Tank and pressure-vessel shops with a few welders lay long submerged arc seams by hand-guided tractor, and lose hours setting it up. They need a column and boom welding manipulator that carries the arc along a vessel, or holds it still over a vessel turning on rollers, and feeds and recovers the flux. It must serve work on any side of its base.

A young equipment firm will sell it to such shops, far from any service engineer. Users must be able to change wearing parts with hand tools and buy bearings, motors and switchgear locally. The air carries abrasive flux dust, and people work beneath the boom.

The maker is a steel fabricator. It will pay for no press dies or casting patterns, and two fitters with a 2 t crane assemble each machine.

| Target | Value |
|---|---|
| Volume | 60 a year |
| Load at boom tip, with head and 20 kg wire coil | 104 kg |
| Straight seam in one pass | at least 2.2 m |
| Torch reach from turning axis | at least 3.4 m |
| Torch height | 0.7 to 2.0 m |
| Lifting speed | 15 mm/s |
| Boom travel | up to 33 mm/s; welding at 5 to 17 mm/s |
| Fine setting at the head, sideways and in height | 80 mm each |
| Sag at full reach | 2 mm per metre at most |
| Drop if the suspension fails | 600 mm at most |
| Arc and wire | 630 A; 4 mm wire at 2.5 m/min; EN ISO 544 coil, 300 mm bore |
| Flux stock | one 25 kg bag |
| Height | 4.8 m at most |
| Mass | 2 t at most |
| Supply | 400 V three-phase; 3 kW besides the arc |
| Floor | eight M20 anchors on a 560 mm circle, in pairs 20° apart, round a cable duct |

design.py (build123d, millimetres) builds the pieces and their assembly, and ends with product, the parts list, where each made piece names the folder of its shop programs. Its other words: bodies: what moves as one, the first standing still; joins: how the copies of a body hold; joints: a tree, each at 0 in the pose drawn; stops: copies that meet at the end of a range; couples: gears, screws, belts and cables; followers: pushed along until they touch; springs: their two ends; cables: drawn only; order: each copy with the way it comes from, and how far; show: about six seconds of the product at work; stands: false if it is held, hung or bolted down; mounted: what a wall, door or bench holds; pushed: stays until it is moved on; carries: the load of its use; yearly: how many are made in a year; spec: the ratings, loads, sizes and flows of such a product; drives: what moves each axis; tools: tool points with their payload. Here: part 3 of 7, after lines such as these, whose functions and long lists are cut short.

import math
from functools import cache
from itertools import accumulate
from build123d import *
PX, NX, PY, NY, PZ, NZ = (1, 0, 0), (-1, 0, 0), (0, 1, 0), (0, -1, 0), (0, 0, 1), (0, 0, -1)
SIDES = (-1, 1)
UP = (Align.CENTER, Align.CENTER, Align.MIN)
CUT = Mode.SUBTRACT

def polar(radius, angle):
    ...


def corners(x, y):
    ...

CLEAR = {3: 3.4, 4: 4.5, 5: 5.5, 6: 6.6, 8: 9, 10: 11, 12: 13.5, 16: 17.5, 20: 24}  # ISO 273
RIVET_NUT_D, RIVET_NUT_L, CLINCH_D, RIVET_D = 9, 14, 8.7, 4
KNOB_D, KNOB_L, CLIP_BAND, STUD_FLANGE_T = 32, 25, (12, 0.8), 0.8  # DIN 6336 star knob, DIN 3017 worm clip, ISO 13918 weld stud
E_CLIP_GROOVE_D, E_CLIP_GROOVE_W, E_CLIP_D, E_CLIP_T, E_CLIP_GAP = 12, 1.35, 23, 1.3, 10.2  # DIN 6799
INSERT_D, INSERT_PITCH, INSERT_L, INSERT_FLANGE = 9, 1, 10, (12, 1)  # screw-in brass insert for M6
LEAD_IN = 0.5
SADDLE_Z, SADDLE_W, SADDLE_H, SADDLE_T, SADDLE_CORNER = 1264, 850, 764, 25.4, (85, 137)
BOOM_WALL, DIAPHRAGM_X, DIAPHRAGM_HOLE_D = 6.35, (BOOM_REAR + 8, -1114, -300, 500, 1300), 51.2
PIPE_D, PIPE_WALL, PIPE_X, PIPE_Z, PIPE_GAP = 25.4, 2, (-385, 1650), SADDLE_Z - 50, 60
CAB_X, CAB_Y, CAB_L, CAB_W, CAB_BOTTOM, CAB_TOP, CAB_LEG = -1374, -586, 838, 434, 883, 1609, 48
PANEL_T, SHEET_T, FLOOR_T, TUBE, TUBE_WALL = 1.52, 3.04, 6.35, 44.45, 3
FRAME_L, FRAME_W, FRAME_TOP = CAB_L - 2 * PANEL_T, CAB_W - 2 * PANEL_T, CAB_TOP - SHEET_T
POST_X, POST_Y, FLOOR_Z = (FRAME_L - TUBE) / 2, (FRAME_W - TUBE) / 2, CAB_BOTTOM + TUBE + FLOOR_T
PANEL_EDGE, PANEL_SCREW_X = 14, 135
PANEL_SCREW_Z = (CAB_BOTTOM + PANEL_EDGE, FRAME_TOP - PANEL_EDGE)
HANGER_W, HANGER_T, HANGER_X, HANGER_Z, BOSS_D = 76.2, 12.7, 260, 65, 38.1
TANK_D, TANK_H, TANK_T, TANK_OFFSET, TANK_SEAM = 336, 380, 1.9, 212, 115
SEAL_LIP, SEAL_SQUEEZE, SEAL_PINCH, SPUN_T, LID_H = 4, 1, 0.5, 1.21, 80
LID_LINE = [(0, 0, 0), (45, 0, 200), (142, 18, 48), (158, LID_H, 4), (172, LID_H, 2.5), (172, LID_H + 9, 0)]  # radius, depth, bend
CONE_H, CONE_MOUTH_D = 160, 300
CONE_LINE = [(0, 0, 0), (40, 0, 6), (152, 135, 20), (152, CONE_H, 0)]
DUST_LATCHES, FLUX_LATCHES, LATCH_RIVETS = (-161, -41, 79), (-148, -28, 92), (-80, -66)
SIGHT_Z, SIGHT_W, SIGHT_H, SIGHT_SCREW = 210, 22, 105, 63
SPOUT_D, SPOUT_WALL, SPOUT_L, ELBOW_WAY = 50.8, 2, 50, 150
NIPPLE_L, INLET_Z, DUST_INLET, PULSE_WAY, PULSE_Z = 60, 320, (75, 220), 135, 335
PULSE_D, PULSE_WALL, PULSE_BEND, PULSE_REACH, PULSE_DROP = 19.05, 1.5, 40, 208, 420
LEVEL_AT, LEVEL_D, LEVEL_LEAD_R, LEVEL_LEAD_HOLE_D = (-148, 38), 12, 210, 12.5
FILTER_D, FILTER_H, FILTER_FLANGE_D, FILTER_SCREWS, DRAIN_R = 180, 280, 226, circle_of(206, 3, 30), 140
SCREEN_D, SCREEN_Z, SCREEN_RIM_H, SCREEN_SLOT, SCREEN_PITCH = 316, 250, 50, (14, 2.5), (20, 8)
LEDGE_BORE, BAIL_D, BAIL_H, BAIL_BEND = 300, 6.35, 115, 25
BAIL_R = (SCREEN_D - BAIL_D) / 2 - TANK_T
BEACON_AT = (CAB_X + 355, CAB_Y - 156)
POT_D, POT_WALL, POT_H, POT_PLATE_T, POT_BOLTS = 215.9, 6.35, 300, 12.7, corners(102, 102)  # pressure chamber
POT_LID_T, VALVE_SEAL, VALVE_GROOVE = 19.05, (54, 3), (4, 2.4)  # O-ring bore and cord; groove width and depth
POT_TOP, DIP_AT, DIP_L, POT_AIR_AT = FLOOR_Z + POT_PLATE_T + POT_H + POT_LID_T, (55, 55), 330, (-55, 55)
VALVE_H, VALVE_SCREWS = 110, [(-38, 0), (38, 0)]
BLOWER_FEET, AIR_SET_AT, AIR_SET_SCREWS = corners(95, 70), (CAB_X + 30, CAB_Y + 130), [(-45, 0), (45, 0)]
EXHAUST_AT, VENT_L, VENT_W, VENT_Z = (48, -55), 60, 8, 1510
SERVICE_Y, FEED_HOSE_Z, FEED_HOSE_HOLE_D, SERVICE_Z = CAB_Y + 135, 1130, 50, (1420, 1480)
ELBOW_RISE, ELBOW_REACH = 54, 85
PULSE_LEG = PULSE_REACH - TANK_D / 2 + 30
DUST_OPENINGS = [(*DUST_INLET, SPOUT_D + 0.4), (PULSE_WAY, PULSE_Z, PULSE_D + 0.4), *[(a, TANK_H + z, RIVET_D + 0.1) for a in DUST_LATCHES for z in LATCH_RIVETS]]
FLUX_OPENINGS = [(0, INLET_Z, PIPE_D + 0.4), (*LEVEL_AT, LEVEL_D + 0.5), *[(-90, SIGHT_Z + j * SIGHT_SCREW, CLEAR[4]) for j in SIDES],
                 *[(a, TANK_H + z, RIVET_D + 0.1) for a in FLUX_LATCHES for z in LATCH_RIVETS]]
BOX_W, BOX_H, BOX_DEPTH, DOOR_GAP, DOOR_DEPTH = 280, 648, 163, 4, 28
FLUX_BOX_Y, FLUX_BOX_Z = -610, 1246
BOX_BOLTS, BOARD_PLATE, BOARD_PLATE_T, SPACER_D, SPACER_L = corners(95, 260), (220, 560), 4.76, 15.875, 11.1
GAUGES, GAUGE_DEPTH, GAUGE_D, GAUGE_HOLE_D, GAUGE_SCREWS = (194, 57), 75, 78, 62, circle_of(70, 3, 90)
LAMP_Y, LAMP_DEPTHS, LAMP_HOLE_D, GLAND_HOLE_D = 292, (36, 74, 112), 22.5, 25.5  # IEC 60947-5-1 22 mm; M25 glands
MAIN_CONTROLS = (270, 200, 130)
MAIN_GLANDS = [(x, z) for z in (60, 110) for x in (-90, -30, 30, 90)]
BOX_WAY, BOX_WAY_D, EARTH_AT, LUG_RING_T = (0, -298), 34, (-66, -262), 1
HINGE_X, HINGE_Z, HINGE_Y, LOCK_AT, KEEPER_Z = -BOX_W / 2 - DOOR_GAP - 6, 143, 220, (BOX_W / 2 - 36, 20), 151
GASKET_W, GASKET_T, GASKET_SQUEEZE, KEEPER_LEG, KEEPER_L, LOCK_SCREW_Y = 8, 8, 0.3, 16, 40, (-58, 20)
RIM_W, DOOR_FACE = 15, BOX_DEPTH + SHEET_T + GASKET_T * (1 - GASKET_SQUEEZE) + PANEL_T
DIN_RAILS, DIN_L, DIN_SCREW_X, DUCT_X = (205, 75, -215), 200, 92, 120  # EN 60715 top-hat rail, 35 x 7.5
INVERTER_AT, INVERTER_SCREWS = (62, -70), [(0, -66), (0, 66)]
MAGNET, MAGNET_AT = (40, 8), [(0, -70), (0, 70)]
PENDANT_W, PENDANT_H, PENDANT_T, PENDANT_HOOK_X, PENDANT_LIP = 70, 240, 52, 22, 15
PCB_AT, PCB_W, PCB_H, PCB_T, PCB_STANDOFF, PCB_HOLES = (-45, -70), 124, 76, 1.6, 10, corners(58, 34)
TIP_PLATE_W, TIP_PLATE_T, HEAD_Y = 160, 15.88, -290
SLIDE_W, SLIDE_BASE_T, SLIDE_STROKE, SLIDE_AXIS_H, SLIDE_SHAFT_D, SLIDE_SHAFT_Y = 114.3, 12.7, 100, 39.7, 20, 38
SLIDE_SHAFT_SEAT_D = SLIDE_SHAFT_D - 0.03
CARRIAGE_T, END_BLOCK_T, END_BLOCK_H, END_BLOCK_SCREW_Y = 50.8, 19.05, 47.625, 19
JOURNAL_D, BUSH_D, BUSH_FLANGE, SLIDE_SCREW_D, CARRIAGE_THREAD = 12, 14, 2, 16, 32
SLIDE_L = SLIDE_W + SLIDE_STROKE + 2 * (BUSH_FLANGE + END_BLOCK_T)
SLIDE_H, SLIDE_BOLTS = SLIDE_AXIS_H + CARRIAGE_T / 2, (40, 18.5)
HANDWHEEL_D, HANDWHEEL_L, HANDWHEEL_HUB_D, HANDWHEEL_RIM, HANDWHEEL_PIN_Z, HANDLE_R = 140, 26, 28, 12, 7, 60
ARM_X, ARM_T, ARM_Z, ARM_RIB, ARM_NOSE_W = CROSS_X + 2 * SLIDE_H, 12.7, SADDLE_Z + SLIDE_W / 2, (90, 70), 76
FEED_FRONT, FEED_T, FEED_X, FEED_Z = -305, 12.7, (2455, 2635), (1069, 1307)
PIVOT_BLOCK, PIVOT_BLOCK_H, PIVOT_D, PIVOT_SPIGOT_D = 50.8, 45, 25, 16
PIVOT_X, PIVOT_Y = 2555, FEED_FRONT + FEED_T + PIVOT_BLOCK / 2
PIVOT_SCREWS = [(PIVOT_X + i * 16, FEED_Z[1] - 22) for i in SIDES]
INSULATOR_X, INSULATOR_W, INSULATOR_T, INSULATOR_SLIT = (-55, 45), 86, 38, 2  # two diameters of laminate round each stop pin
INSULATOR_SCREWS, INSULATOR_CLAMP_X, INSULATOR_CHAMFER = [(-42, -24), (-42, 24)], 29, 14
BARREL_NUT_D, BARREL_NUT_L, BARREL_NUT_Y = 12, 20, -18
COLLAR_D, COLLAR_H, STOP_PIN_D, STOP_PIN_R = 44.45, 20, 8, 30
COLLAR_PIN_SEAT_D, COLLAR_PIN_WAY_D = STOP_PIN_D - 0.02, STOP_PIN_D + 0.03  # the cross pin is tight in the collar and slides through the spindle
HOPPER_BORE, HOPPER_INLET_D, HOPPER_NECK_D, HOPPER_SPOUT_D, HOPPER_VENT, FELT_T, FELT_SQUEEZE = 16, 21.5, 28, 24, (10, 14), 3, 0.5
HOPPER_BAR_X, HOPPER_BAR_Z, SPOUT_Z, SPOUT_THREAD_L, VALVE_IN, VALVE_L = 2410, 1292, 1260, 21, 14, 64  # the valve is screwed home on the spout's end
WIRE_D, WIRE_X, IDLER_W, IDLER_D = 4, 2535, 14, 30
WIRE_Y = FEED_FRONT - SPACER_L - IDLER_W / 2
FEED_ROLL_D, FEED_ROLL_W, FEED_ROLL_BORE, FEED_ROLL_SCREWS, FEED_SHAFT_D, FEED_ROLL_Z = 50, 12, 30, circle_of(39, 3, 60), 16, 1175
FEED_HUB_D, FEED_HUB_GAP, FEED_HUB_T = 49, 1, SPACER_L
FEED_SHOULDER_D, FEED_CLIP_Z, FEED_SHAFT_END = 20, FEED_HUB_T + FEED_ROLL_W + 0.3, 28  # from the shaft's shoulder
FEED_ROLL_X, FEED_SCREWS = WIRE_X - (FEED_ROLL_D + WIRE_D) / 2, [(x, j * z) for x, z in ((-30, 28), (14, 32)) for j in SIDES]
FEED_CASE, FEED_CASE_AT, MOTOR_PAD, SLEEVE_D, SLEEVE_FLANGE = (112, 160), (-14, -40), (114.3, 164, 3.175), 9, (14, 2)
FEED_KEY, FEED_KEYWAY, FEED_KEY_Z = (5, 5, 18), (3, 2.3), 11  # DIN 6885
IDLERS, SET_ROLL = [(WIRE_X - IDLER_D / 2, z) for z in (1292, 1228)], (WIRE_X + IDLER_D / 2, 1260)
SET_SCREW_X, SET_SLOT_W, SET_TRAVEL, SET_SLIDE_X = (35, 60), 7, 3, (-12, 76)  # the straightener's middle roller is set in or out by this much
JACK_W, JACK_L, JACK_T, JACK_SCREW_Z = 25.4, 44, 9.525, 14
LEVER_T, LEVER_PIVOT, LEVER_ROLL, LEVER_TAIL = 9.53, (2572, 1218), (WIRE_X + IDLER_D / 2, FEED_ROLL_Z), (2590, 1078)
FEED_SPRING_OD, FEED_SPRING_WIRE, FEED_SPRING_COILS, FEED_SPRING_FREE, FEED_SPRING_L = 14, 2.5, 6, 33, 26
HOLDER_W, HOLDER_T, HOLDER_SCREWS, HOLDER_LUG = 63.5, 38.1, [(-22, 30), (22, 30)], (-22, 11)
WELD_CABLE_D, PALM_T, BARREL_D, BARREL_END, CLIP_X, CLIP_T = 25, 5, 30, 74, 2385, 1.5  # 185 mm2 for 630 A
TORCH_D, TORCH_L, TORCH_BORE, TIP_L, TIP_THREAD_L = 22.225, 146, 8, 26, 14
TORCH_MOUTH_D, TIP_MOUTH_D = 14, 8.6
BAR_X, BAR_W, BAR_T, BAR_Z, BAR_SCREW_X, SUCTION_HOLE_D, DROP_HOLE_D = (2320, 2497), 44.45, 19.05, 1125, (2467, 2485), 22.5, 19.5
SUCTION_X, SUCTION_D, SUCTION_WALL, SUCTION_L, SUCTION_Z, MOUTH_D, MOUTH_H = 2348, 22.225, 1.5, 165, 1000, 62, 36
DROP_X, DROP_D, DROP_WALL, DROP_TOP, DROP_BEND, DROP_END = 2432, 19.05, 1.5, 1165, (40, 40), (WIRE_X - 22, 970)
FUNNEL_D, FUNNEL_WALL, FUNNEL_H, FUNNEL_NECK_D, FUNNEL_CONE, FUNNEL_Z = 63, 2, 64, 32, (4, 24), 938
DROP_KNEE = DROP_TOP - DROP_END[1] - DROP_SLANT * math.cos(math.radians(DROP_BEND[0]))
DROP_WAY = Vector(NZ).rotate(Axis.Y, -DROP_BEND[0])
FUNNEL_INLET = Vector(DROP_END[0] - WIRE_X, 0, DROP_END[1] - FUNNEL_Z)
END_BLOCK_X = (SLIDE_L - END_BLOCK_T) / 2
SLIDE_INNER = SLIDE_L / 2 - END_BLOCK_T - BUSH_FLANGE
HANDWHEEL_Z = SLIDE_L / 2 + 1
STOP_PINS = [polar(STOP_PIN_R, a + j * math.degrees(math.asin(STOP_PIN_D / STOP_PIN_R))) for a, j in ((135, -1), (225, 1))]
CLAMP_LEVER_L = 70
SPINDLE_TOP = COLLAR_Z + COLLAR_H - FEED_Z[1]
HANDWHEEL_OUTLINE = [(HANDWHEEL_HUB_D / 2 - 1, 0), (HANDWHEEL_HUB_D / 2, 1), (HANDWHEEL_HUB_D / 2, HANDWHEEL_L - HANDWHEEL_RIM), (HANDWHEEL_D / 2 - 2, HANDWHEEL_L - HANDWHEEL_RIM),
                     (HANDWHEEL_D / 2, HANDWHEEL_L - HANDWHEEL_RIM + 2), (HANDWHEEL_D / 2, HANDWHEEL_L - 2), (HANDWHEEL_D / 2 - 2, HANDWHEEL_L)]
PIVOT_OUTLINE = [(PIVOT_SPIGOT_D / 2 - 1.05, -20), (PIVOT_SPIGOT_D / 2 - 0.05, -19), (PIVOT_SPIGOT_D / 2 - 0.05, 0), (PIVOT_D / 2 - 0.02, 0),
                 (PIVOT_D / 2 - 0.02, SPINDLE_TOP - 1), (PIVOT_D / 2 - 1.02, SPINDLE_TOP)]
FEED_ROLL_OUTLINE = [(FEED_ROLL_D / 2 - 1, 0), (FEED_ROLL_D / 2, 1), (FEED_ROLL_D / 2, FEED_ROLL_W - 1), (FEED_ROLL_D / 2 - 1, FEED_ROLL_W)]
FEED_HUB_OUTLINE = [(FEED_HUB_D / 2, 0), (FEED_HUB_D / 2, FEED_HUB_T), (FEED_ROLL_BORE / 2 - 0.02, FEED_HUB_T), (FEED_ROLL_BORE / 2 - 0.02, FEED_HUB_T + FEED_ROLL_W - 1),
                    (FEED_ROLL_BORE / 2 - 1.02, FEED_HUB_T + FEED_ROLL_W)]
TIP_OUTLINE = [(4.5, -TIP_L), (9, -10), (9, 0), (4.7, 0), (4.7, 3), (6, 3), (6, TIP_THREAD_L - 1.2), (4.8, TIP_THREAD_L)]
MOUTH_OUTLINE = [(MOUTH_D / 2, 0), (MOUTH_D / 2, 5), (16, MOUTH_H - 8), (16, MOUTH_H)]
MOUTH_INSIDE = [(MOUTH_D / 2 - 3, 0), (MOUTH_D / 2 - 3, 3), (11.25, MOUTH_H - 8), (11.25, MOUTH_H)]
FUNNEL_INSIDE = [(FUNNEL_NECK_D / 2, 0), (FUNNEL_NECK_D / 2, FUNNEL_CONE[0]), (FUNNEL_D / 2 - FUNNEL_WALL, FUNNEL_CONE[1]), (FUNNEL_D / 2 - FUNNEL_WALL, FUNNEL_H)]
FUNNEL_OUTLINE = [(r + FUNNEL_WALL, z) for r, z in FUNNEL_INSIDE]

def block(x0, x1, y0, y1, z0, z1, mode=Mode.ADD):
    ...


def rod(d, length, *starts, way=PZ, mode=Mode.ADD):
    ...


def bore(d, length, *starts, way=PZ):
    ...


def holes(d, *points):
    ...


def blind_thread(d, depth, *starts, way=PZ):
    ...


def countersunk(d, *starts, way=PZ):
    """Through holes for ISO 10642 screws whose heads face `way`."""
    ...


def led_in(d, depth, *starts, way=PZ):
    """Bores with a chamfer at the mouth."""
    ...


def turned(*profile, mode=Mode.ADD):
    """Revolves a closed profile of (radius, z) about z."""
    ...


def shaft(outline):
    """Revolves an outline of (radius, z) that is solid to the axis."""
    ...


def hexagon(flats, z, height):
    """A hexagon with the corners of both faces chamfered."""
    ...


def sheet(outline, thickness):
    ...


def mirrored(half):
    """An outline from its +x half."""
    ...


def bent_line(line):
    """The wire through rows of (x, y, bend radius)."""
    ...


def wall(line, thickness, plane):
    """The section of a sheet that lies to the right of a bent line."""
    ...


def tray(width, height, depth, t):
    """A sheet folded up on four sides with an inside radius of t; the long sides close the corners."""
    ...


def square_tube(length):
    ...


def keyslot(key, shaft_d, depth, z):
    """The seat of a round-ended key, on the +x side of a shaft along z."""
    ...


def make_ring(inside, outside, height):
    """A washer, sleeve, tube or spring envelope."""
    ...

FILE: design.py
# ================================================================ flux unit
def make_frame_post():
    foot = CAB_BOTTOM - CAB_LEG
    with BuildPart() as p:
        square_tube(FRAME_TOP - foot)
        for way in (PX, PY):
            bore(RIVET_NUT_D, TUBE, *[(0, 0, z - foot) for z in PANEL_SCREW_Z], way=way)
    return p.part


def make_frame_rail(span, screws):
    """The panel screws sit on its +x face, near the +y edge."""
    length = span - 2 * TUBE
    with BuildPart() as p:
        square_tube(length)
        bore(RIVET_NUT_D, TUBE, *[(0, TUBE / 2 - PANEL_EDGE, length / 2 + s) for s in screws], way=PX)
    return p.part


def make_long_rail():
    return make_frame_rail(FRAME_L, (-PANEL_SCREW_X, PANEL_SCREW_X))


def make_cross_rail():
    return make_frame_rail(FRAME_W, (0,))


def make_hanger():
    with BuildPart() as p:
        block(-HANGER_W / 2, HANGER_W / 2, CAB_BOTTOM + TUBE - SADDLE_Z, FRAME_TOP - TUBE - SADDLE_Z, 0, HANGER_T)
        holes(CLEAR[12], *[(0, j * HANGER_Z) for j in SIDES])
    return p.part


def vents(count, x, y, t):
    """Slots for the blower motor's cooling air, too narrow for a finger."""
    with BuildSketch() as slots:
        with GridLocations(2 * VENT_W, 0, count, 1), Locations((x, y)):
            SlotOverall(VENT_L, VENT_W, rotation=90)
    extrude(slots.sketch, amount=t, mode=CUT)


def make_cabinet_floor():
    x, y, notch = FRAME_L / 2 - 10, FRAME_W / 2 - HANGER_T - 2, TUBE / 2 + 1
    with BuildPart() as p:
        sheet(mirrored([(POST_X - notch, -y), (POST_X - notch, notch - POST_Y), (x, notch - POST_Y), (x, POST_Y - notch), (POST_X - notch, POST_Y - notch), (POST_X - notch, y)]), FLOOR_T)
        holes(6, *[(TANK_OFFSET + u, v) for u, v in POT_BOLTS], *[(u - TANK_OFFSET, v) for u, v in BLOWER_FEET],
              *[(AIR_SET_AT[0] - CAB_X + u, AIR_SET_AT[1] - CAB_Y + v) for u, v in AIR_SET_SCREWS])
        holes(SPOUT_D - 2 * SPOUT_WALL, (EXHAUST_AT[0] - TANK_OFFSET, EXHAUST_AT[1]))
        holes(SPOUT_D + 0.4, (DRAIN_R - TANK_OFFSET, 0))
        vents(9, -TANK_OFFSET, -125, FLOOR_T)
    return p.part


def make_cabinet_roof():
    with BuildPart() as p:
        Box(FRAME_L, FRAME_W, SHEET_T, align=UP)
        holes(CONE_MOUTH_D, (TANK_OFFSET, 0))
        holes(SPOUT_D + 0.4, (-TANK_OFFSET, 0))  # the blower's spout stands up inside the filter, above any dust
        holes(SPOUT_D - 2 * SPOUT_WALL, (DRAIN_R - TANK_OFFSET, 0))  # the dust is brushed down here to a capped spout under the cabinet
        holes(CLINCH_D, *[(x - TANK_OFFSET, y) for x, y in FILTER_SCREWS])
        holes(PULSE_D + 0.3, Vector(*polar(PULSE_REACH, PULSE_WAY)) - Vector(TANK_OFFSET, 0))
        holes(LAMP_HOLE_D, (BEACON_AT[0] - CAB_X, BEACON_AT[1] - CAB_Y))
        holes(LEVEL_LEAD_HOLE_D, Vector(*polar(LEVEL_LEAD_R, LEVEL_AT[0])) + Vector(TANK_OFFSET, 0))
    return p.part


def make_front_panel():
    with BuildPart() as p:
        block(-CAB_L / 2, CAB_L / 2, CAB_BOTTOM, CAB_TOP, 0, PANEL_T)
        holes(CLEAR[6], *[(i * x, z) for i in SIDES for x in (POST_X, PANEL_SCREW_X) for z in PANEL_SCREW_Z])
    return p.part


def make_back_panel():
    with BuildPart() as p:
        add(make_front_panel())
        holes(BOSS_D + 6, *[(x, SADDLE_Z + z) for x, z in corners(HANGER_X, HANGER_Z)])
        vents(21, 0, VENT_Z, PANEL_T)
    return p.part


def end_panel():
    block(-FRAME_W / 2, FRAME_W / 2, CAB_BOTTOM, CAB_TOP, 0, PANEL_T)
    holes(CLEAR[6], *[(y, z) for y in (-POST_Y, 0, POST_Y) for z in PANEL_SCREW_Z])


def make_hose_panel():
    with BuildPart() as p:
        end_panel()
        holes(FEED_HOSE_HOLE_D, (SERVICE_Y - CAB_Y, FEED_HOSE_Z))
        holes(GLAND_HOLE_D, *[(SERVICE_Y - CAB_Y, z) for z in SERVICE_Z])
    return p.part


def make_box_panel():
    with BuildPart() as p:
        end_panel()
        holes(CLEAR[8], *[(FLUX_BOX_Y - CAB_Y + x, FLUX_BOX_Z + y) for x, y in BOX_BOLTS])
        holes(BOX_WAY_D, (FLUX_BOX_Y - CAB_Y + BOX_WAY[0], FLUX_BOX_Z + BOX_WAY[1]))
    return p.part


def tank_shell(openings):
    rod(TANK_D, TANK_H)
    holes(TANK_D - 2 * TANK_T)
    for angle, z, d in openings:
        bore(d, TANK_D, (0, 0, z), way=(*polar(1, angle), 0))


def make_dust_tank():
    with BuildPart() as p:
        tank_shell(DUST_OPENINGS)
    return p.part


def make_flux_tank():
    with BuildPart() as p:
        tank_shell(FLUX_OPENINGS)
        with BuildSketch(Plane.XZ):
            with Locations((0, SIGHT_Z)):
                SlotOverall(SIGHT_H, SIGHT_W, rotation=90)
        extrude(amount=TANK_D, mode=CUT)
    return p.part


def make_spun(line, hole=0):
    with BuildPart() as p:
        revolve(wall(line, SPUN_T, Plane.XZ), Axis.Z)
        if hole:
            holes(hole)
    return p.part


def make_dust_lid():
    return make_spun(LID_LINE)


def make_flux_lid():
    return make_spun(LID_LINE, SPOUT_D - 2 * SPOUT_WALL)


def make_flux_cone():
    return make_spun(CONE_LINE, SPOUT_D - 2 * SPOUT_WALL)


def make_lid_seal():
    """Self-gripping edge seal, whose lips pinch the tank's rim at z = 0."""
    r = TANK_D / 2
    with BuildPart() as p:
        turned((r - 4.5, -8), (r - TANK_T + SEAL_PINCH, -8), (r - TANK_T + SEAL_PINCH, 0), (r - SEAL_PINCH, 0), (r - SEAL_PINCH, -6), (r + 4, -6), (r + 4, SEAL_LIP - 3), (r + 1, SEAL_LIP), (r - 4.5, SEAL_LIP))
    return p.part


def make_latch():
    """Toggle latch, drawn shut; y = 0 is the tank's rim."""
    ledge = SEAL_LIP - SEAL_SQUEEZE + SPUN_T
    with BuildPart() as p:
        block(-11, 11, -88, -20, 0, 2)
        holes(RIVET_D + 0.1, *[(0, y) for y in LATCH_RIVETS])
        with BuildSketch(Plane.YZ):
            Polygon((-58, 2), (-20, 2), (-20, 12), (-30, 15), (-58, 8), align=None)
        extrude(amount=9, both=True)
        with BuildSketch(Plane.YZ):
            Polygon((-24, 5.3), (ledge, 5.3), (ledge, -5), (ledge + 2.5, -5), (ledge + 2.5, 5.3), (ledge, 7.8), (-24, 7.8), align=None)
        extrude(amount=5, both=True)
        rod(22, 2, (17, -32, 4))
        holes(14, (19, -32))
    return p.part


def make_sight_frame():
    with BuildPart() as p:
        with BuildSketch(Plane.XY.offset(-2)):
            SlotOverall(SIGHT_H + 36, SIGHT_W + 18, rotation=90)
            SlotOverall(SIGHT_H, SIGHT_W, rotation=90, mode=CUT)
        extrude(amount=8)
        chamfer(p.faces().sort_by(Axis.Z)[-1].outer_wire().edges(), 2)
        bore(TANK_D, TANK_H, (0, -TANK_H / 2, -TANK_D / 2), way=PY)
        holes(CLEAR[4], *[(0, j * SIGHT_SCREW) for j in SIDES])
    return p.part


def make_sight_glass():
    with BuildPart() as p:
        with BuildSketch(Plane.XY.offset(1)):
            SlotOverall(SIGHT_H, SIGHT_W, rotation=90)
        extrude(amount=3)
    return p.part


def make_spout():
    return make_ring(SPOUT_D - 2 * SPOUT_WALL, SPOUT_D, SPOUT_L)


def make_nipple():
    return make_ring(PIPE_D - 2 * PIPE_WALL, PIPE_D, NIPPLE_L)


def make_bent_tube(line, d, t):
    """A tube along a bent line in the xz plane that starts at the origin."""
    path = Plane.XZ * bent_line(line)
    with BuildPart() as p:
        with BuildSketch(Plane(path @ 0, z_dir=path % 0)):
            Circle(d / 2)
            Circle(d / 2 - t, mode=CUT)
        sweep(path=path)
    return p.part


def make_elbow():
    return make_bent_tube([(0, 0, 0), (0, ELBOW_RISE, SPOUT_D), (ELBOW_REACH, ELBOW_RISE, 0)], SPOUT_D, SPOUT_WALL)


def make_pulse_pipe():
    """Brings the air that blows the filter clean."""
    return make_bent_tube([(0, 0, 0), (0, PULSE_DROP, PULSE_BEND), (-PULSE_LEG, PULSE_DROP, 0)], PULSE_D, PULSE_WALL)


def make_screen_ledge():
    return make_ring(LEDGE_BORE, TANK_D - 2 * TANK_T - 0.2, SHEET_T)


def make_slag_screen():
    """The floor of a basket that lies under the inlet, above the stock of flux, and holds back fused slag."""
    (length, width), (dx, dy), reach = SCREEN_SLOT, SCREEN_PITCH, LEDGE_BORE / 2 - 12
    slots = [(x, y) for x in range(-7 * dx, 8 * dx, dx) for y in range(-17 * dy, 18 * dy, dy) if math.hypot(x, y) < reach]
    with BuildPart() as p:
        with BuildSketch():
            Circle(SCREEN_D / 2)
            with Locations(*slots):
                Rectangle(length, width, mode=CUT)
        extrude(amount=TANK_T)
    return p.part


def make_screen_rim():
    return make_ring(SCREEN_D - 2 * TANK_T, SCREEN_D, SCREEN_RIM_H)


def make_screen_bail():
    path = Plane.XZ * bent_line([(-BAIL_R, 0, 0), (-BAIL_R, BAIL_H, BAIL_BEND), (BAIL_R, BAIL_H, BAIL_BEND), (BAIL_R, 0, 0)])
    with BuildPart() as p:
        with BuildSketch(Plane(path @ 0, z_dir=path % 0)):
            Circle(BAIL_D / 2)
        sweep(path=path)
    return p.part


def make_drain_cap():
    with BuildPart() as p:
        rod(SPOUT_D + 6, 21, (0, 0, -3))
        bore(SPOUT_D - 1, 18)
    return p.part


def make_filter():
    with BuildPart() as p:
        with BuildSketch():
            Polygon(*[polar(FILTER_D / 2 - 3 - 16 * (k % 2), 7.5 * k) for k in range(48)], align=None)
        extrude(amount=FILTER_H)
        rod(FILTER_FLANGE_D, 4)
        rod(FILTER_D, 10, (0, 0, FILTER_H - 10))
        bore(110, FILTER_H - 10)
        holes(CLEAR[6], *FILTER_SCREWS)
        holes(PULSE_D - 2 * PULSE_WALL)  # for the pulse hose
    return p.part


def make_pot_base():
    with BuildPart() as p:
        Box(POT_D + 16, POT_D + 16, POT_PLATE_T, align=UP)
        fillet(p.edges().filter_by(Axis.Z), 10)
        holes(CLEAR[6], *POT_BOLTS)
    return p.part


def make_pot_shell():
    return make_ring(POT_D - 2 * POT_WALL, POT_D, POT_H)


def make_pot_lid():
    with BuildPart() as p:
        rod(POT_D + 14, POT_LID_T)
        holes(SPOUT_D - 2 * SPOUT_WALL)
        holes(PIPE_D + 0.4, DIP_AT)
        blind_thread(6, 10, *[(x, y, POT_LID_T) for x, y in VALVE_SCREWS], way=NZ)
        holes(12, POT_AIR_AT)
    return p.part


def make_dip_tube():
    return make_ring(PIPE_D - 2 * PIPE_WALL, PIPE_D, DIP_L)


def make_fill_valve():
    with BuildPart() as p:
        shaft([(46, 0), (46, 8), (28, 8), (28, 22), (32, 30), (32, 70), (SPOUT_D / 2, 80), (SPOUT_D / 2, VALVE_H)])
        holes(SPOUT_D - 2 * SPOUT_WALL)
        holes(CLEAR[6], *VALVE_SCREWS)
        rod(16, 22, (0, -28, 50), way=NY)
        r, (width, depth) = sum(VALVE_SEAL) / 2, VALVE_GROOVE
        turned((r - width / 2, 0), (r + width / 2, 0), (r + width / 2, depth), (r - width / 2, depth), mode=CUT)
    return p.part


def make_air_fitting():
    with BuildPart() as p:
        hexagon(17, 0, 8)
        rod(15, 22)
        rod(12, 10, way=NZ)
        holes(7)
    return p.part


def make_blower():
    """Side channel blower with its motor toward -y."""
    with BuildPart() as p:
        rod(270, 80, (0, 130, 150), way=NY)
        fillet(p.edges().filter_by(GeomType.CIRCLE), 28)
        rod(140, 190, (0, 50, 170), way=NY)
        rod(66, 150, (-48, 50, 40), (48, 50, 40), way=NY)
        rod(SPOUT_D, 40, (0, 90, 275))
        block(-45, 45, -90, 0, 230, 275)
        block(-112, 112, -88, 88, 0, 5)
        block(-70, 70, -80, 80, 5, 30)
        bore(CLEAR[6], 5, *BLOWER_FEET)
        bore(SPOUT_D - 2 * SPOUT_WALL, 40, EXHAUST_AT)  # blows out through the floor
    return p.part


def make_air_set():
    """Filter regulator, relief valve, pressure switch and three solenoid valves on one foot."""
    with BuildPart() as p:
        block(-55, 55, -25, 25, 0, 4)
        block(-34, 34, -20, 20, 4, 150)
        rod(36, 55, (0, 0, 150))
        for z in (30, 65, 100):
            block(-30, 30, -60, -20, z, z + 26)
        holes(CLEAR[6], *AIR_SET_SCREWS)
    return p.part


def make_level_sensor():
    with BuildPart() as p:
        hexagon(17, 0, 6)
        rod(LEVEL_D, 44, (0, 0, -22))
    return p.part


def make_sensor_nut():
    with BuildPart() as p:
        hexagon(17, 0, 4)
        holes(LEVEL_D)
    return p.part


def make_roof_gland():
    with BuildPart() as p:
        hexagon(15, 0, 4)
        shaft([(6, -8), (6, 6), (7.5, 6), (7.5, 14), (5, 18)])
        holes(6)
    return p.part


def make_beacon_base():
    with BuildPart() as p:
        rod(62, 36)
        rod(22, 14, way=NZ)
    return p.part


def make_beacon_lens():
    with BuildPart() as p:
        rod(60, 52, (0, 0, 36))
        fillet(p.edges().group_by(Axis.Z)[-1], 27)
    return p.part


# ================================================================ control boxes
def box_body():
    tray(BOX_W, BOX_H, BOX_DEPTH, PANEL_T)
    holes(CLEAR[8], *BOX_BOLTS)


def make_flux_box():
    with BuildPart() as p:
        box_body()
        holes(BOX_WAY_D, BOX_WAY)
        bore(LAMP_HOLE_D, PANEL_T, *[(BOX_W / 2, LAMP_Y, z) for z in LAMP_DEPTHS], way=NX)
        bore(GAUGE_HOLE_D, PANEL_T, *[(BOX_W / 2, y, GAUGE_DEPTH) for y in GAUGES], way=NX)
        bore(CLEAR[3], PANEL_T, *[(BOX_W / 2, y + v, GAUGE_DEPTH + u) for y in GAUGES for u, v in GAUGE_SCREWS], way=NX)
    return p.part


def make_main_box():
    with BuildPart() as p:
        box_body()
        bore(GLAND_HOLE_D, PANEL_T, *[(x, -BOX_H / 2, z) for x, z in MAIN_GLANDS], way=PY)
        bore(LAMP_HOLE_D, PANEL_T, *[(BOX_W / 2, y, LAMP_DEPTHS[-1]) for y in MAIN_CONTROLS], way=NX)
    return p.part


def make_box_rim():
    """The face that the door's gasket bears on."""
    with BuildPart() as p:
        with BuildSketch():
            Rectangle(BOX_W, BOX_H)
            RectangleRounded(BOX_W - 2 * RIM_W, BOX_H - 2 * RIM_W, 3, mode=CUT)
        extrude(amount=SHEET_T)
    return p.part


def make_door():
    """Drawn face down, so that its lock lies toward -x."""
    with BuildPart() as p:
        tray(BOX_W + 2 * DOOR_GAP, BOX_H + 2 * DOOR_GAP, DOOR_DEPTH, PANEL_T)
        with BuildSketch():
            with Locations((-LOCK_AT[0], LOCK_AT[1] - 11)):
                SlotOverall(46, 20.5, rotation=90)
        extrude(amount=PANEL_T, mode=CUT)
        holes(CLEAR[3], *[(-LOCK_AT[0], LOCK_AT[1] + y) for y in LOCK_SCREW_Y])
    return p.part


def make_door_gasket():
    with BuildPart() as p:
        with BuildSketch():
            Rectangle(BOX_W - RIM_W + GASKET_W, BOX_H - RIM_W + GASKET_W)
            Rectangle(BOX_W - RIM_W - GASKET_W, BOX_H - RIM_W - GASKET_W, mode=CUT)
        extrude(amount=GASKET_T)
    return p.part


def make_hinge_pin():
    """Weld-on hinge, the half on the box; its axis is z."""
    with BuildPart() as p:
        rod(11, 30, way=NZ)
        rod(5.9, 20)
        block(0, -HINGE_X - BOX_W / 2, 2, 14, -30, 0)
    return p.part


def make_hinge_socket():
    with BuildPart() as p:
        rod(11, 30)
        block(0, -HINGE_X - BOX_W / 2 - DOOR_GAP, -16, -3, 0, 30)
        bore(6, 22)
    return p.part

def make_lock_plate():
    with BuildPart() as p:
        block(-12, 12, LOCK_SCREW_Y[0] - 7, LOCK_SCREW_Y[1] + 7, 0, 3)
        fillet(p.edges().filter_by(Axis.Z), 5)
        rod(20, 16, way=NZ)
        holes(12.1)
        holes(CLEAR[3], *[(0, y) for y in LOCK_SCREW_Y])
    return p.part


def make_lock_handle():
    """Handle, spindle and cam of a quarter-turn lock."""
    reach = DOOR_FACE - KEEPER_Z
    with BuildPart() as p:
        block(-9, 9, -50, 12, 6.5, 16)
        fillet(p.edges().filter_by(Axis.Z), 5)
        shaft([(8, -reach), (8, -16), (6, -16), (6, 3), (9, 3), (9, 6.5)])
        with BuildSketch(Plane.XY.offset(-reach)):
            with Locations((10, 0)):
                SlotOverall(38, 18)
        extrude(amount=-5)
        with BuildSketch(Plane.YZ.offset(9)):  # ramps that draw the door in
            for j in SIDES:
                Polygon((j * 1.5, -reach), (j * 9, -reach), (j * 9, -reach - 4.5), align=None)
        extrude(amount=21, mode=CUT)
    return p.part


def make_keeper():
    """Angle welded inside the box wall; the cam draws up behind it."""
    with BuildPart() as p:
        extrude(wall([(PANEL_T, KEEPER_LEG, 0), (PANEL_T, PANEL_T, PANEL_T), (KEEPER_LEG, PANEL_T, 0)], PANEL_T, Plane.YZ), amount=KEEPER_L / 2, both=True)
    return p.part


def make_mounting_plate():
    with BuildPart() as p:
        Box(*BOARD_PLATE, BOARD_PLATE_T, align=UP)
        fillet(p.edges().filter_by(Axis.Z), 5)
        holes(CLEAR[8], *BOX_BOLTS)
        holes(4, *[(i * DIN_SCREW_X, y) for i in SIDES for y in DIN_RAILS], *[(INVERTER_AT[0] + x, INVERTER_AT[1] + y) for x, y in INVERTER_SCREWS])
        holes(3, *[(PCB_AT[0] + x, PCB_AT[1] + y) for x, y in PCB_HOLES])
        holes(CLEAR[6], EARTH_AT)
    return p.part


def make_earth_lug():
    with BuildPart() as p:
        rod(12, LUG_RING_T)
        block(0, 12, -2.5, 2.5, 0, LUG_RING_T)
        rod(5, 9, (10, 0, 2.5), way=PX)
        holes(6.4)
    return p.part


def make_spacer():
    return make_ring(8.5, SPACER_D, SPACER_L)


def make_din_rail():
    with BuildPart() as p:
        with BuildSketch(Plane.YZ):
            Polygon(*mirrored([(13.5, 0), (13.5, 6.5), (17.5, 6.5), (17.5, 7.5), (12.5, 7.5), (12.5, 1)]), align=None)
        extrude(amount=DIN_L / 2, both=True)
        holes(CLEAR[4], *[(i * DIN_SCREW_X, 0) for i in SIDES])
    return p.part


@cache
def make_switchgear(width, height, depth, poles):
    """A device that clips on the top-hat rail, with a row of screw terminals above and below."""
    shoulder = 0.65 * depth
    with BuildPart() as p:
        block(-width / 2, width / 2, -height / 2, height / 2, 3, shoulder)
        block(-width / 2, width / 2, -height / 4, height / 4, shoulder, depth)
        block(-width, width, -17.5, 17.5, 6.5, 7.5, CUT)
        block(-width, width, -16.7, 16.7, 0, 6.5, CUT)
        bore(min(5, 0.7 * width / poles), 6, *[(width * ((k + 0.5) / poles - 0.5), j * 0.38 * height, shoulder) for k in range(poles) for j in SIDES], way=NZ)
    return p.part


def make_inverter():
    with BuildPart() as p:
        block(-36, 36, -72, 72, 0, 4)
        block(-36, 36, -59, 59, 4, 128)
        for x in range(-27, 28, 9):
            block(x - 3, x + 3, -59, 59, 6, 36, CUT)
        block(-24, 24, 0, 45, 128, 133)
        holes(CLEAR[4], *INVERTER_SCREWS)
    return p.part


def make_relay_board():
    with BuildPart() as p:
        Box(PCB_W, PCB_H, PCB_T, align=UP)
        holes(3.2, *PCB_HOLES)
    return p.part


def make_standoff():
    with BuildPart() as p:
        hexagon(5.5, 0, PCB_STANDOFF)
        rod(3, 5, way=NZ)
        bore(3, 7, (0, 0, PCB_STANDOFF), way=NZ)
    return p.part


@cache
def make_panel_device(head_d, head_h):
    """A lamp, button or switch for a 22 mm hole."""
    with BuildPart() as p:
        rod(head_d, head_h)
        fillet(p.edges().group_by(Axis.Z)[-1], 5)
        rod(22, 16, way=NZ)
        rod(19, 42, way=NZ)
    return p.part


def make_gland():
    with BuildPart() as p:
        hexagon(30, 0, 6)
        shaft([(12.5, -9), (12.5, 8), (15, 8), (15, 24), (11, 30)])
        holes(18)
    return p.part


def make_gauge():
    with BuildPart() as p:
        shaft([(8, -44), (8, -28), (GAUGE_HOLE_D / 2 - 0.5, -28), (GAUGE_HOLE_D / 2 - 0.5, 0), (GAUGE_D / 2, 0), (GAUGE_D / 2, 2), (32, 2), (31, 8), (28, 8), (28, 2)])
        holes(CLEAR[3], *GAUGE_SCREWS)
    return p.part


def make_gauge_dial():
    with BuildPart() as p:
        rod(56, 1, (0, 0, 2))
        holes(3)
        with BuildSketch(Plane.XY.offset(3)):
            with PolarLocations(23, 11, -45, 270, endpoint=True):
                Rectangle(6, 1)
        extrude(amount=-0.4, mode=CUT)
    return p.part


def make_gauge_hand():
    with BuildPart() as p:
        shaft([(1.5, 2), (1.5, 3), (3, 3), (3, 5)])
        with BuildSketch(Plane.XY.offset(4)):
            Polygon(polar(22, 225), polar(7, 30), polar(7, 60), align=None)
        extrude(amount=0.6)
    return p.part


def make_pendant():
    """With a magnetic back, buttons for the lift, a stay-put selector for the boom, a speed dial and an emergency stop."""
    with BuildPart() as p:
        Box(PENDANT_W, PENDANT_H, PENDANT_T, align=UP)
        bore(MAGNET[0] + 0.1, MAGNET[1], *MAGNET_AT)
        fillet(p.edges().filter_by(Axis.Y), 10)
        rod(22, 7, *[(x, y, PENDANT_T) for x in (-16, 16) for y in (-80, -40, 0)])
        rod(24, 14, (0, 42, PENDANT_T))
        rod(40, 22, (0, 88, PENDANT_T))
        rod(20, 20, (0, -PENDANT_H / 2, PENDANT_T / 2), way=NY)
    return p.part


def make_pendant_hook():
    """The parked pendant stands in two of these; x = 0 is the box's wall."""
    lip = PENDANT_T + 1
    with BuildPart() as p:
        sheet([(0, 0), (0, -28), (lip + 8, -8), (lip + 8, PENDANT_LIP), (lip + 3, PENDANT_LIP), (lip, PENDANT_LIP - 6), (lip, 0)], SHEET_T)
    return p.part


def make_magnet():
    with BuildPart() as p:
        rod(*MAGNET)
    return p.part


# ================================================================ head slides
def make_slide_base():
    with BuildPart() as p:
        Box(SLIDE_L, SLIDE_W, SLIDE_BASE_T, align=UP)
        holes(CLEAR[8], *corners(END_BLOCK_X, END_BLOCK_SCREW_Y))
        countersunk(8, *[(x, y, SLIDE_BASE_T) for x, y in corners(*reversed(SLIDE_BOLTS))])
    return p.part


def make_end_block():
    """Drawn about the screw's axis, which is z; its foot lies toward -y."""
    foot = SLIDE_BASE_T - SLIDE_AXIS_H
    with BuildPart() as p:
        block(-SLIDE_W / 2, SLIDE_W / 2, foot, foot + END_BLOCK_H, 0, END_BLOCK_T)
        for z, way in ((0, PZ), (END_BLOCK_T, NZ)):
            led_in(BUSH_D - 0.02, END_BLOCK_T, (0, 0, z), way=way)
            led_in(SLIDE_SHAFT_SEAT_D, END_BLOCK_T, *[(i * SLIDE_SHAFT_Y, 0, z) for i in SIDES], way=way)
        blind_thread(8, 15, *[(i * END_BLOCK_SCREW_Y, foot, END_BLOCK_T / 2) for i in SIDES], way=PY)
    return p.part


def make_carriage():
    """Cast iron, which runs straight on the shafts and is its own lead nut."""
    with BuildPart() as p:
        Box(SLIDE_W, SLIDE_W, CARRIAGE_T)
        led_in(SLIDE_SHAFT_D + 0.03, SLIDE_W, *[(SLIDE_W / 2, j * SLIDE_SHAFT_Y, 0) for j in SIDES], way=NX)
        bore(SLIDE_SCREW_D, SLIDE_W, (-SLIDE_W / 2, 0, 0), way=PX)
        bore(SLIDE_SCREW_D + 1, SLIDE_W - CARRIAGE_THREAD, (-SLIDE_W / 2, 0, 0), way=PX)
        blind_thread(8, 15, *[(x, y, CARRIAGE_T / 2) for x, y in corners(*SLIDE_BOLTS)], way=NZ)
    return p.part


def make_slide_bush():
    with BuildPart() as p:
        turned((JOURNAL_D / 2, -BUSH_FLANGE), (10, -BUSH_FLANGE), (10, 0), (BUSH_D / 2, 0), (BUSH_D / 2, 16), (JOURNAL_D / 2, 16))
    return p.part


def make_lead_screw():
    r, inner = JOURNAL_D / 2 - 0.02, SLIDE_INNER - 0.05
    with BuildPart() as p:
        shaft([(r, 1 - SLIDE_L / 2), (r, -inner), (SLIDE_SCREW_D / 2, -inner), (SLIDE_SCREW_D / 2, inner), (r, inner), (r, HANDWHEEL_Z + HANDWHEEL_L - 1)])
        bore(4, JOURNAL_D, (-JOURNAL_D / 2, 0, HANDWHEEL_Z + HANDWHEEL_PIN_Z), way=PX)
    return p.part


def make_handwheel():
    with BuildPart() as p:
        shaft(HANDWHEEL_OUTLINE)
        holes(JOURNAL_D)
        holes(6, (0, HANDLE_R))
        bore(3.98, HANDWHEEL_HUB_D, (-HANDWHEEL_HUB_D / 2, 0, HANDWHEEL_PIN_Z), way=PX)
    return p.part


def make_crank_handle():
    with BuildPart() as p:
        shaft([(3, -10), (3, 0), (5, 0), (7, 22), (7, 28), (5, 32)])
    return p.part


# ================================================================ welding head
def make_arm_flange():
    with BuildPart() as p:
        Box(SLIDE_W, SLIDE_W, ARM_T, align=UP)
        holes(CLEAR[8], *corners(*reversed(SLIDE_BOLTS)))
    return p.part


def make_arm_plate():
    """Drawn about the head's pivot; the spindle and the wire that swings round the nose pass clear, for insulation."""
    root, y, half = ARM_X - PIVOT_X, HEAD_Y - PIVOT_Y, ARM_NOSE_W / 2
    with BuildPart() as p:
        sheet([(root, y - SLIDE_W / 2), (root + 60, y - SLIDE_W / 2), (-160, -half), (15, -half), (34, -19), (34, 19), (15, half), (-70, half), (root, y + SLIDE_W / 2)], ARM_T)
        holes(PIVOT_D + 12)
        holes(8, *INSULATOR_SCREWS)
    return p.part


def make_rib(length, height):
    with BuildPart() as p:
        sheet([(0, 0), (length, 0), (length, 8), (8, height), (0, height)], BOOM_WALL)
    return p.part


def make_insulator():
    """Slit clamp of laminate that holds the head's spindle and insulates it from the boom."""
    with BuildPart() as p:
        block(*INSULATOR_X, -INSULATOR_W / 2, INSULATOR_W / 2, 0, INSULATOR_T)
        chamfer(p.edges().filter_by(Axis.Z).group_by(Axis.X)[-1].sort_by(Axis.Y)[0], INSULATOR_CHAMFER)  # the wire swings past here
        holes(PIVOT_D)
        bore(BARREL_NUT_D, (INSULATOR_T + BARREL_NUT_L) / 2, (INSULATOR_CLAMP_X, BARREL_NUT_Y, INSULATOR_T), way=NZ)
        block(0, INSULATOR_X[1], -INSULATOR_SLIT / 2, INSULATOR_SLIT / 2, 0, INSULATOR_T, CUT)
        holes(CLEAR[8], *INSULATOR_SCREWS)
        bore(CLEAR[8], INSULATOR_W, (INSULATOR_CLAMP_X, -INSULATOR_W / 2, INSULATOR_T / 2), way=PY)
        bore(STOP_PIN_D - 0.03, 14, *[(x, y, INSULATOR_T) for x, y in STOP_PINS], way=NZ)
    return p.part


def make_clamp_lever():
    with BuildPart() as p:
        rod(18, 28)
        block(0, 62, -5, 5, 18, 28)
        rod(8, CLAMP_LEVER_L, way=NZ)
    return p.part


def make_barrel_nut():
    """Lies across the clamp screw in a pocket, where it can't turn; the thread is along z."""
    with BuildPart() as p:
        rod(BARREL_NUT_D - 0.1, BARREL_NUT_L, (0, -BARREL_NUT_L / 2, 0), way=PY)
        holes(8)
    return p.part


def make_pivot_spindle():
    with BuildPart() as p:
        shaft(PIVOT_OUTLINE)
        bore(COLLAR_PIN_WAY_D, PIVOT_D, (-PIVOT_D / 2, 0, SPINDLE_TOP - COLLAR_H / 2), way=PX)
    return p.part


def make_pivot_collar():
    with BuildPart() as p:
        rod(COLLAR_D, COLLAR_H)
        holes(PIVOT_D)
        bore(COLLAR_PIN_SEAT_D, COLLAR_D, (-COLLAR_D / 2, 0, COLLAR_H / 2), way=PX)
    return p.part


def make_pivot_block():
    with BuildPart() as p:
        block(-PIVOT_BLOCK / 2, PIVOT_BLOCK / 2, -PIVOT_BLOCK / 2, PIVOT_BLOCK / 2, -PIVOT_BLOCK_H, 0)
        holes(PIVOT_SPIGOT_D)
        blind_thread(8, 15, *[(x - PIVOT_X, -PIVOT_BLOCK / 2, z - FEED_Z[1]) for x, z in PIVOT_SCREWS], way=PY)
    return p.part


def make_feed_plate():
    """Drawn in the product's x and z, from its back face."""
    with BuildPart() as p:
        block(*FEED_X, *FEED_Z, 0, FEED_T)
        chamfer(p.edges().filter_by(Axis.Z), 14)
        block(LEVER_TAIL[0] - 10, FEED_X[1], FEED_Z[0], LEVER_TAIL[1] + KNOB_D, 0, FEED_T, CUT)  # room for the spring and its knob
        holes(FEED_SHOULDER_D + 8, (FEED_ROLL_X, FEED_ROLL_Z))
        holes(SLEEVE_D, *[(FEED_ROLL_X + x, FEED_ROLL_Z + z) for x, z in FEED_SCREWS])
        blind_thread(5, 13, *[(FEED_X[1], SET_ROLL[1] + j * JACK_SCREW_Z, FEED_T / 2) for j in SIDES], way=NX)
        countersunk(8, *[(x, z, FEED_T) for x, z in PIVOT_SCREWS])
        holes(8, *IDLERS, LEVER_PIVOT)
        holes(6, *[(WIRE_X + x, FEED_Z[0] + z) for x, z in HOLDER_SCREWS], *[(x, z) for x in BAR_SCREW_X for z in (BAR_Z, HOPPER_BAR_Z)],
              *[(SET_ROLL[0] + x, SET_ROLL[1]) for x in SET_SCREW_X])
    return p.part


def make_motor_pad():
    """The feed plate is at welding potential. This pad, four sleeves and the roll's hub keep the earthed motor off it."""
    with BuildPart() as p:
        with Locations(FEED_CASE_AT):
            Box(*MOTOR_PAD, align=UP)
        holes(FEED_SHOULDER_D + 2)
        holes(CLEAR[6], *FEED_SCREWS)
    return p.part


def make_motor_sleeve():
    flange, t = SLEEVE_FLANGE
    with BuildPart() as p:
        shaft([(SLEEVE_D / 2 - 0.1, 0.2 - FEED_T), (SLEEVE_D / 2 - 0.1, 0), (flange / 2, 0), (flange / 2, t)])
        holes(6.2)
    return p.part


def make_feed_motor():
    """Disc armature motor under a spur gearbox; the output shaft is on z."""
    with BuildPart() as p:
        with BuildSketch():
            with Locations(FEED_CASE_AT):
                RectangleRounded(*FEED_CASE, 24)
        extrude(amount=-72)
        with Locations((-26, -78, 0)):
            rod(96, 70, (0, 0, -72), way=NZ)
            rod(150, 56, (0, 0, -142), way=NZ)
            rod(60, 14, (0, 0, -198), way=NZ)
        bore(6, 16, *FEED_SCREWS, way=NZ)
        bore(FEED_SHAFT_D + 0.1, 60, way=NZ)
        bore(FEED_SHOULDER_D + 0.1, 20, way=NZ)
        bore(26.2, 20.2, (0, 0, -40.1))
    return p.part


def make_feed_shaft():
    r, hub = FEED_SHAFT_D / 2, MOTOR_PAD[2] + FEED_T + FEED_HUB_GAP
    groove, end = hub + FEED_CLIP_Z, hub + FEED_SHAFT_END
    with BuildPart() as p:
        shaft([(r, -58), (r, -40), (13, -40), (13, -20), (FEED_SHOULDER_D / 2, -20), (FEED_SHOULDER_D / 2, hub), (r, hub), (r, end - LEAD_IN), (r - LEAD_IN, end)])
        turned((E_CLIP_GROOVE_D / 2, groove), (r, groove), (r, groove + E_CLIP_GROOVE_W), (E_CLIP_GROOVE_D / 2, groove + E_CLIP_GROOVE_W), mode=CUT)
        keyslot(FEED_KEY, FEED_SHAFT_D, FEED_KEYWAY[0], hub + FEED_KEY_Z)
    return p.part


def make_feed_hub():
    """Laminate, between the live roll and the motor's shaft; the key drives it, between the shaft's shoulder and an E-clip."""
    with BuildPart() as p:
        shaft(FEED_HUB_OUTLINE)
        holes(FEED_SHAFT_D + 0.03)
        with BuildSketch():
            SlotCenterPoint((FEED_SHAFT_D / 2, 0), (FEED_SHAFT_D / 2 + FEED_KEYWAY[1], 0), FEED_KEY[0])
        extrude(amount=FEED_HUB_T + FEED_ROLL_W, mode=CUT)
        holes(4, *FEED_ROLL_SCREWS)
    return p.part


def make_feed_roll():
    """A knurled ring, which is changed when it is worn."""
    with BuildPart() as p:
        shaft(FEED_ROLL_OUTLINE)
        holes(FEED_ROLL_BORE)
        holes(CLEAR[4], *FEED_ROLL_SCREWS)
    return p.part


def make_idler():
    r, w = IDLER_D / 2, IDLER_W
    with BuildPart() as p:
        turned((4, 0), (r, 0), (r, w / 2 - 3), (r - 2, w / 2 - 1), (r - 2, w / 2 + 1), (r, w / 2 + 3), (r, w), (4, w))
    return p.part


def make_straightener_slide():
    """Carries the middle roller, which bends the wire back against the coil's cast."""
    with BuildPart() as p:
        with BuildSketch():
            with Locations((sum(SET_SLIDE_X) / 2, 0)):
                RectangleRounded(SET_SLIDE_X[1] - SET_SLIDE_X[0], 24, 5)
            with Locations(*[(x, 0) for x in SET_SCREW_X]):
                SlotOverall(SET_SLOT_W + 2 * SET_TRAVEL, SET_SLOT_W, mode=CUT)
        extrude(amount=LEVER_T)
        holes(8)
    return p.part


def make_jack_plate():
    """On the feed plate's edge, with x = 0 at its back face; a knob through it drives the straightener's slide into the wire."""
    with BuildPart() as p:
        block(0, JACK_W, -JACK_L / 2, JACK_L / 2, 0, JACK_T)
        holes(CLEAR[5], *[(FEED_T / 2, j * JACK_SCREW_Z) for j in SIDES])
        holes(6, (FEED_T + LEVER_T / 2, 0))
    return p.part


def make_pressure_lever():
    """Drawn in the product's x and z."""
    (px, pz), (rx, rz), (tx, tz) = LEVER_PIVOT, LEVER_ROLL, LEVER_TAIL
    with BuildPart() as p:
        sheet([(px - 12, pz + 12), (px + 14, pz + 12), (tx, rz), (tx, tz - 9), (tx - 14, tz - 9), (tx - 14, rz - 50), (rx - 11, rz - 14), (rx - 11, rz + 12)], LEVER_T)
        holes(10.1, LEVER_PIVOT)
        holes(8, LEVER_ROLL)
        bore(CLEAR[5], 14, (tx, tz, LEVER_T / 2), way=NX)
    return p.part


def make_feed_spring():
    return make_ring(FEED_SPRING_OD - 2 * FEED_SPRING_WIRE, FEED_SPRING_OD, FEED_SPRING_L)


def make_torch_holder():
    """Drawn about the wire; the welding cable is bolted to its face."""
    back = FEED_FRONT - WIRE_Y
    front = back - HOLDER_T
    with BuildPart() as p:
        block(-HOLDER_W / 2, HOLDER_W / 2, front, back, 0, HOLDER_T)
        holes(TORCH_D + 0.025)
        bore(CLEAR[6], HOLDER_T, *[(x, front, z) for x, z in HOLDER_SCREWS], way=PY)
        blind_thread(10, 18, (HOLDER_LUG[0], front, HOLDER_LUG[1]), way=PY)
        bore(8, -front, (0, front, HOLDER_T / 2), way=PY)
        blind_thread(5, 13, (HOLDER_W / 2, back - LEVER_T / 2, LEVER_TAIL[1] - FEED_Z[0]), way=NX)
    return p.part


def make_cable_lug():
    with BuildPart() as p:
        block(-30, 10, -13, 13, 0, PALM_T)
        rod(BARREL_D, 50, (-BARREL_END, 0, BARREL_D / 2), way=PX)
        holes(10.5)
    return p.part


def make_cable_clip():
    """Takes the welding cable's pull off its lug."""
    eye = (-8, FEED_Z[0] + HOLDER_LUG[1] - BAR_Z, CLIP_T + WELD_CABLE_D / 2)
    with BuildPart() as p:
        block(-8, 8, eye[1], 8, 0, CLIP_T)
        holes(CLEAR[6])
        rod(WELD_CABLE_D + 2 * CLIP_T, 16, eye, way=PX)
        bore(WELD_CABLE_D - 0.2, 16, eye, way=PX)
    return p.part


def make_contact_tube():
    with BuildPart() as p:
        rod(TORCH_D, TORCH_L)
        with Locations((0, 0, TORCH_L)):
            CounterSinkHole(TORCH_BORE / 2, TORCH_MOUTH_D / 2, counter_sink_angle=90)
        blind_thread(12, TIP_THREAD_L + 3)
    return p.part


def make_contact_tip():
    with BuildPart() as p:
        shaft(TIP_OUTLINE)
        with Locations((0, 0, TIP_THREAD_L)):  # the cone is wider than the tube's bore, so it catches the wire wherever it lies
            CounterSinkHole(WIRE_D / 2 + 0.1, TIP_MOUTH_D / 2, counter_sink_angle=60)
    return p.part


def make_nozzle_bar():
    """Laminate, so that the suction mouth and the funnel are dead. Drawn in the product's x; y = 0 lies on the feed plate."""
    with BuildPart() as p:
        block(*BAR_X, -BAR_W, 0, -BAR_T / 2, BAR_T / 2)
        holes(SUCTION_HOLE_D, (SUCTION_X, -BAR_W / 2))
        holes(DROP_HOLE_D, (DROP_X, WIRE_Y - FEED_FRONT))
        bore(INSERT_D, BAR_W / 2, (SUCTION_X, -BAR_W, 0), (DROP_X, -BAR_W, 0), way=PY)
        bore(CLEAR[6], BAR_W, *[(x, 0, 0) for x in BAR_SCREW_X], way=NY)
        blind_thread(6, 16, (CLIP_X, -BAR_W, 0), way=PY)
    return p.part


def make_hopper_bar():
    """Laminate; it holds the hopper straight above the flux pipe at every angle of the head. Drawn like the nozzle bar."""
    with BuildPart() as p:
        block(HOPPER_BAR_X, BAR_X[1], -BAR_W, 0, -BAR_T / 2, BAR_T / 2)
        holes(HOPPER_SPOUT_D + 0.5, (DROP_X, WIRE_Y - FEED_FRONT))
        bore(INSERT_D, BAR_W / 2, (DROP_X, -BAR_W, 0), way=PY)
        bore(CLEAR[6], BAR_W, *[(x, 0, 0) for x in BAR_SCREW_X], way=NY)
    return p.part


def make_suction_tube():
    return make_ring(SUCTION_D - 2 * SUCTION_WALL, SUCTION_D, SUCTION_L)


def make_suction_mouth():
    with BuildPart() as p:
        turned(*MOUTH_OUTLINE, *reversed(MOUTH_INSIDE))
    return p.part


def make_flux_pipe():
    return make_bent_tube([(0, 0, 0), (0, -DROP_KNEE, DROP_BEND[1]), (DROP_END[0] - DROP_X, DROP_END[1] - DROP_TOP, 0)], DROP_D, DROP_WALL)


def make_flux_funnel():
    """Lays the flux all round the wire, whichever way the weld runs."""
    with BuildPart() as p:
        turned(*FUNNEL_OUTLINE, *reversed(FUNNEL_INSIDE))
        bore(DROP_D, FUNNEL_H, FUNNEL_INLET, way=-DROP_WAY)
    return p.part
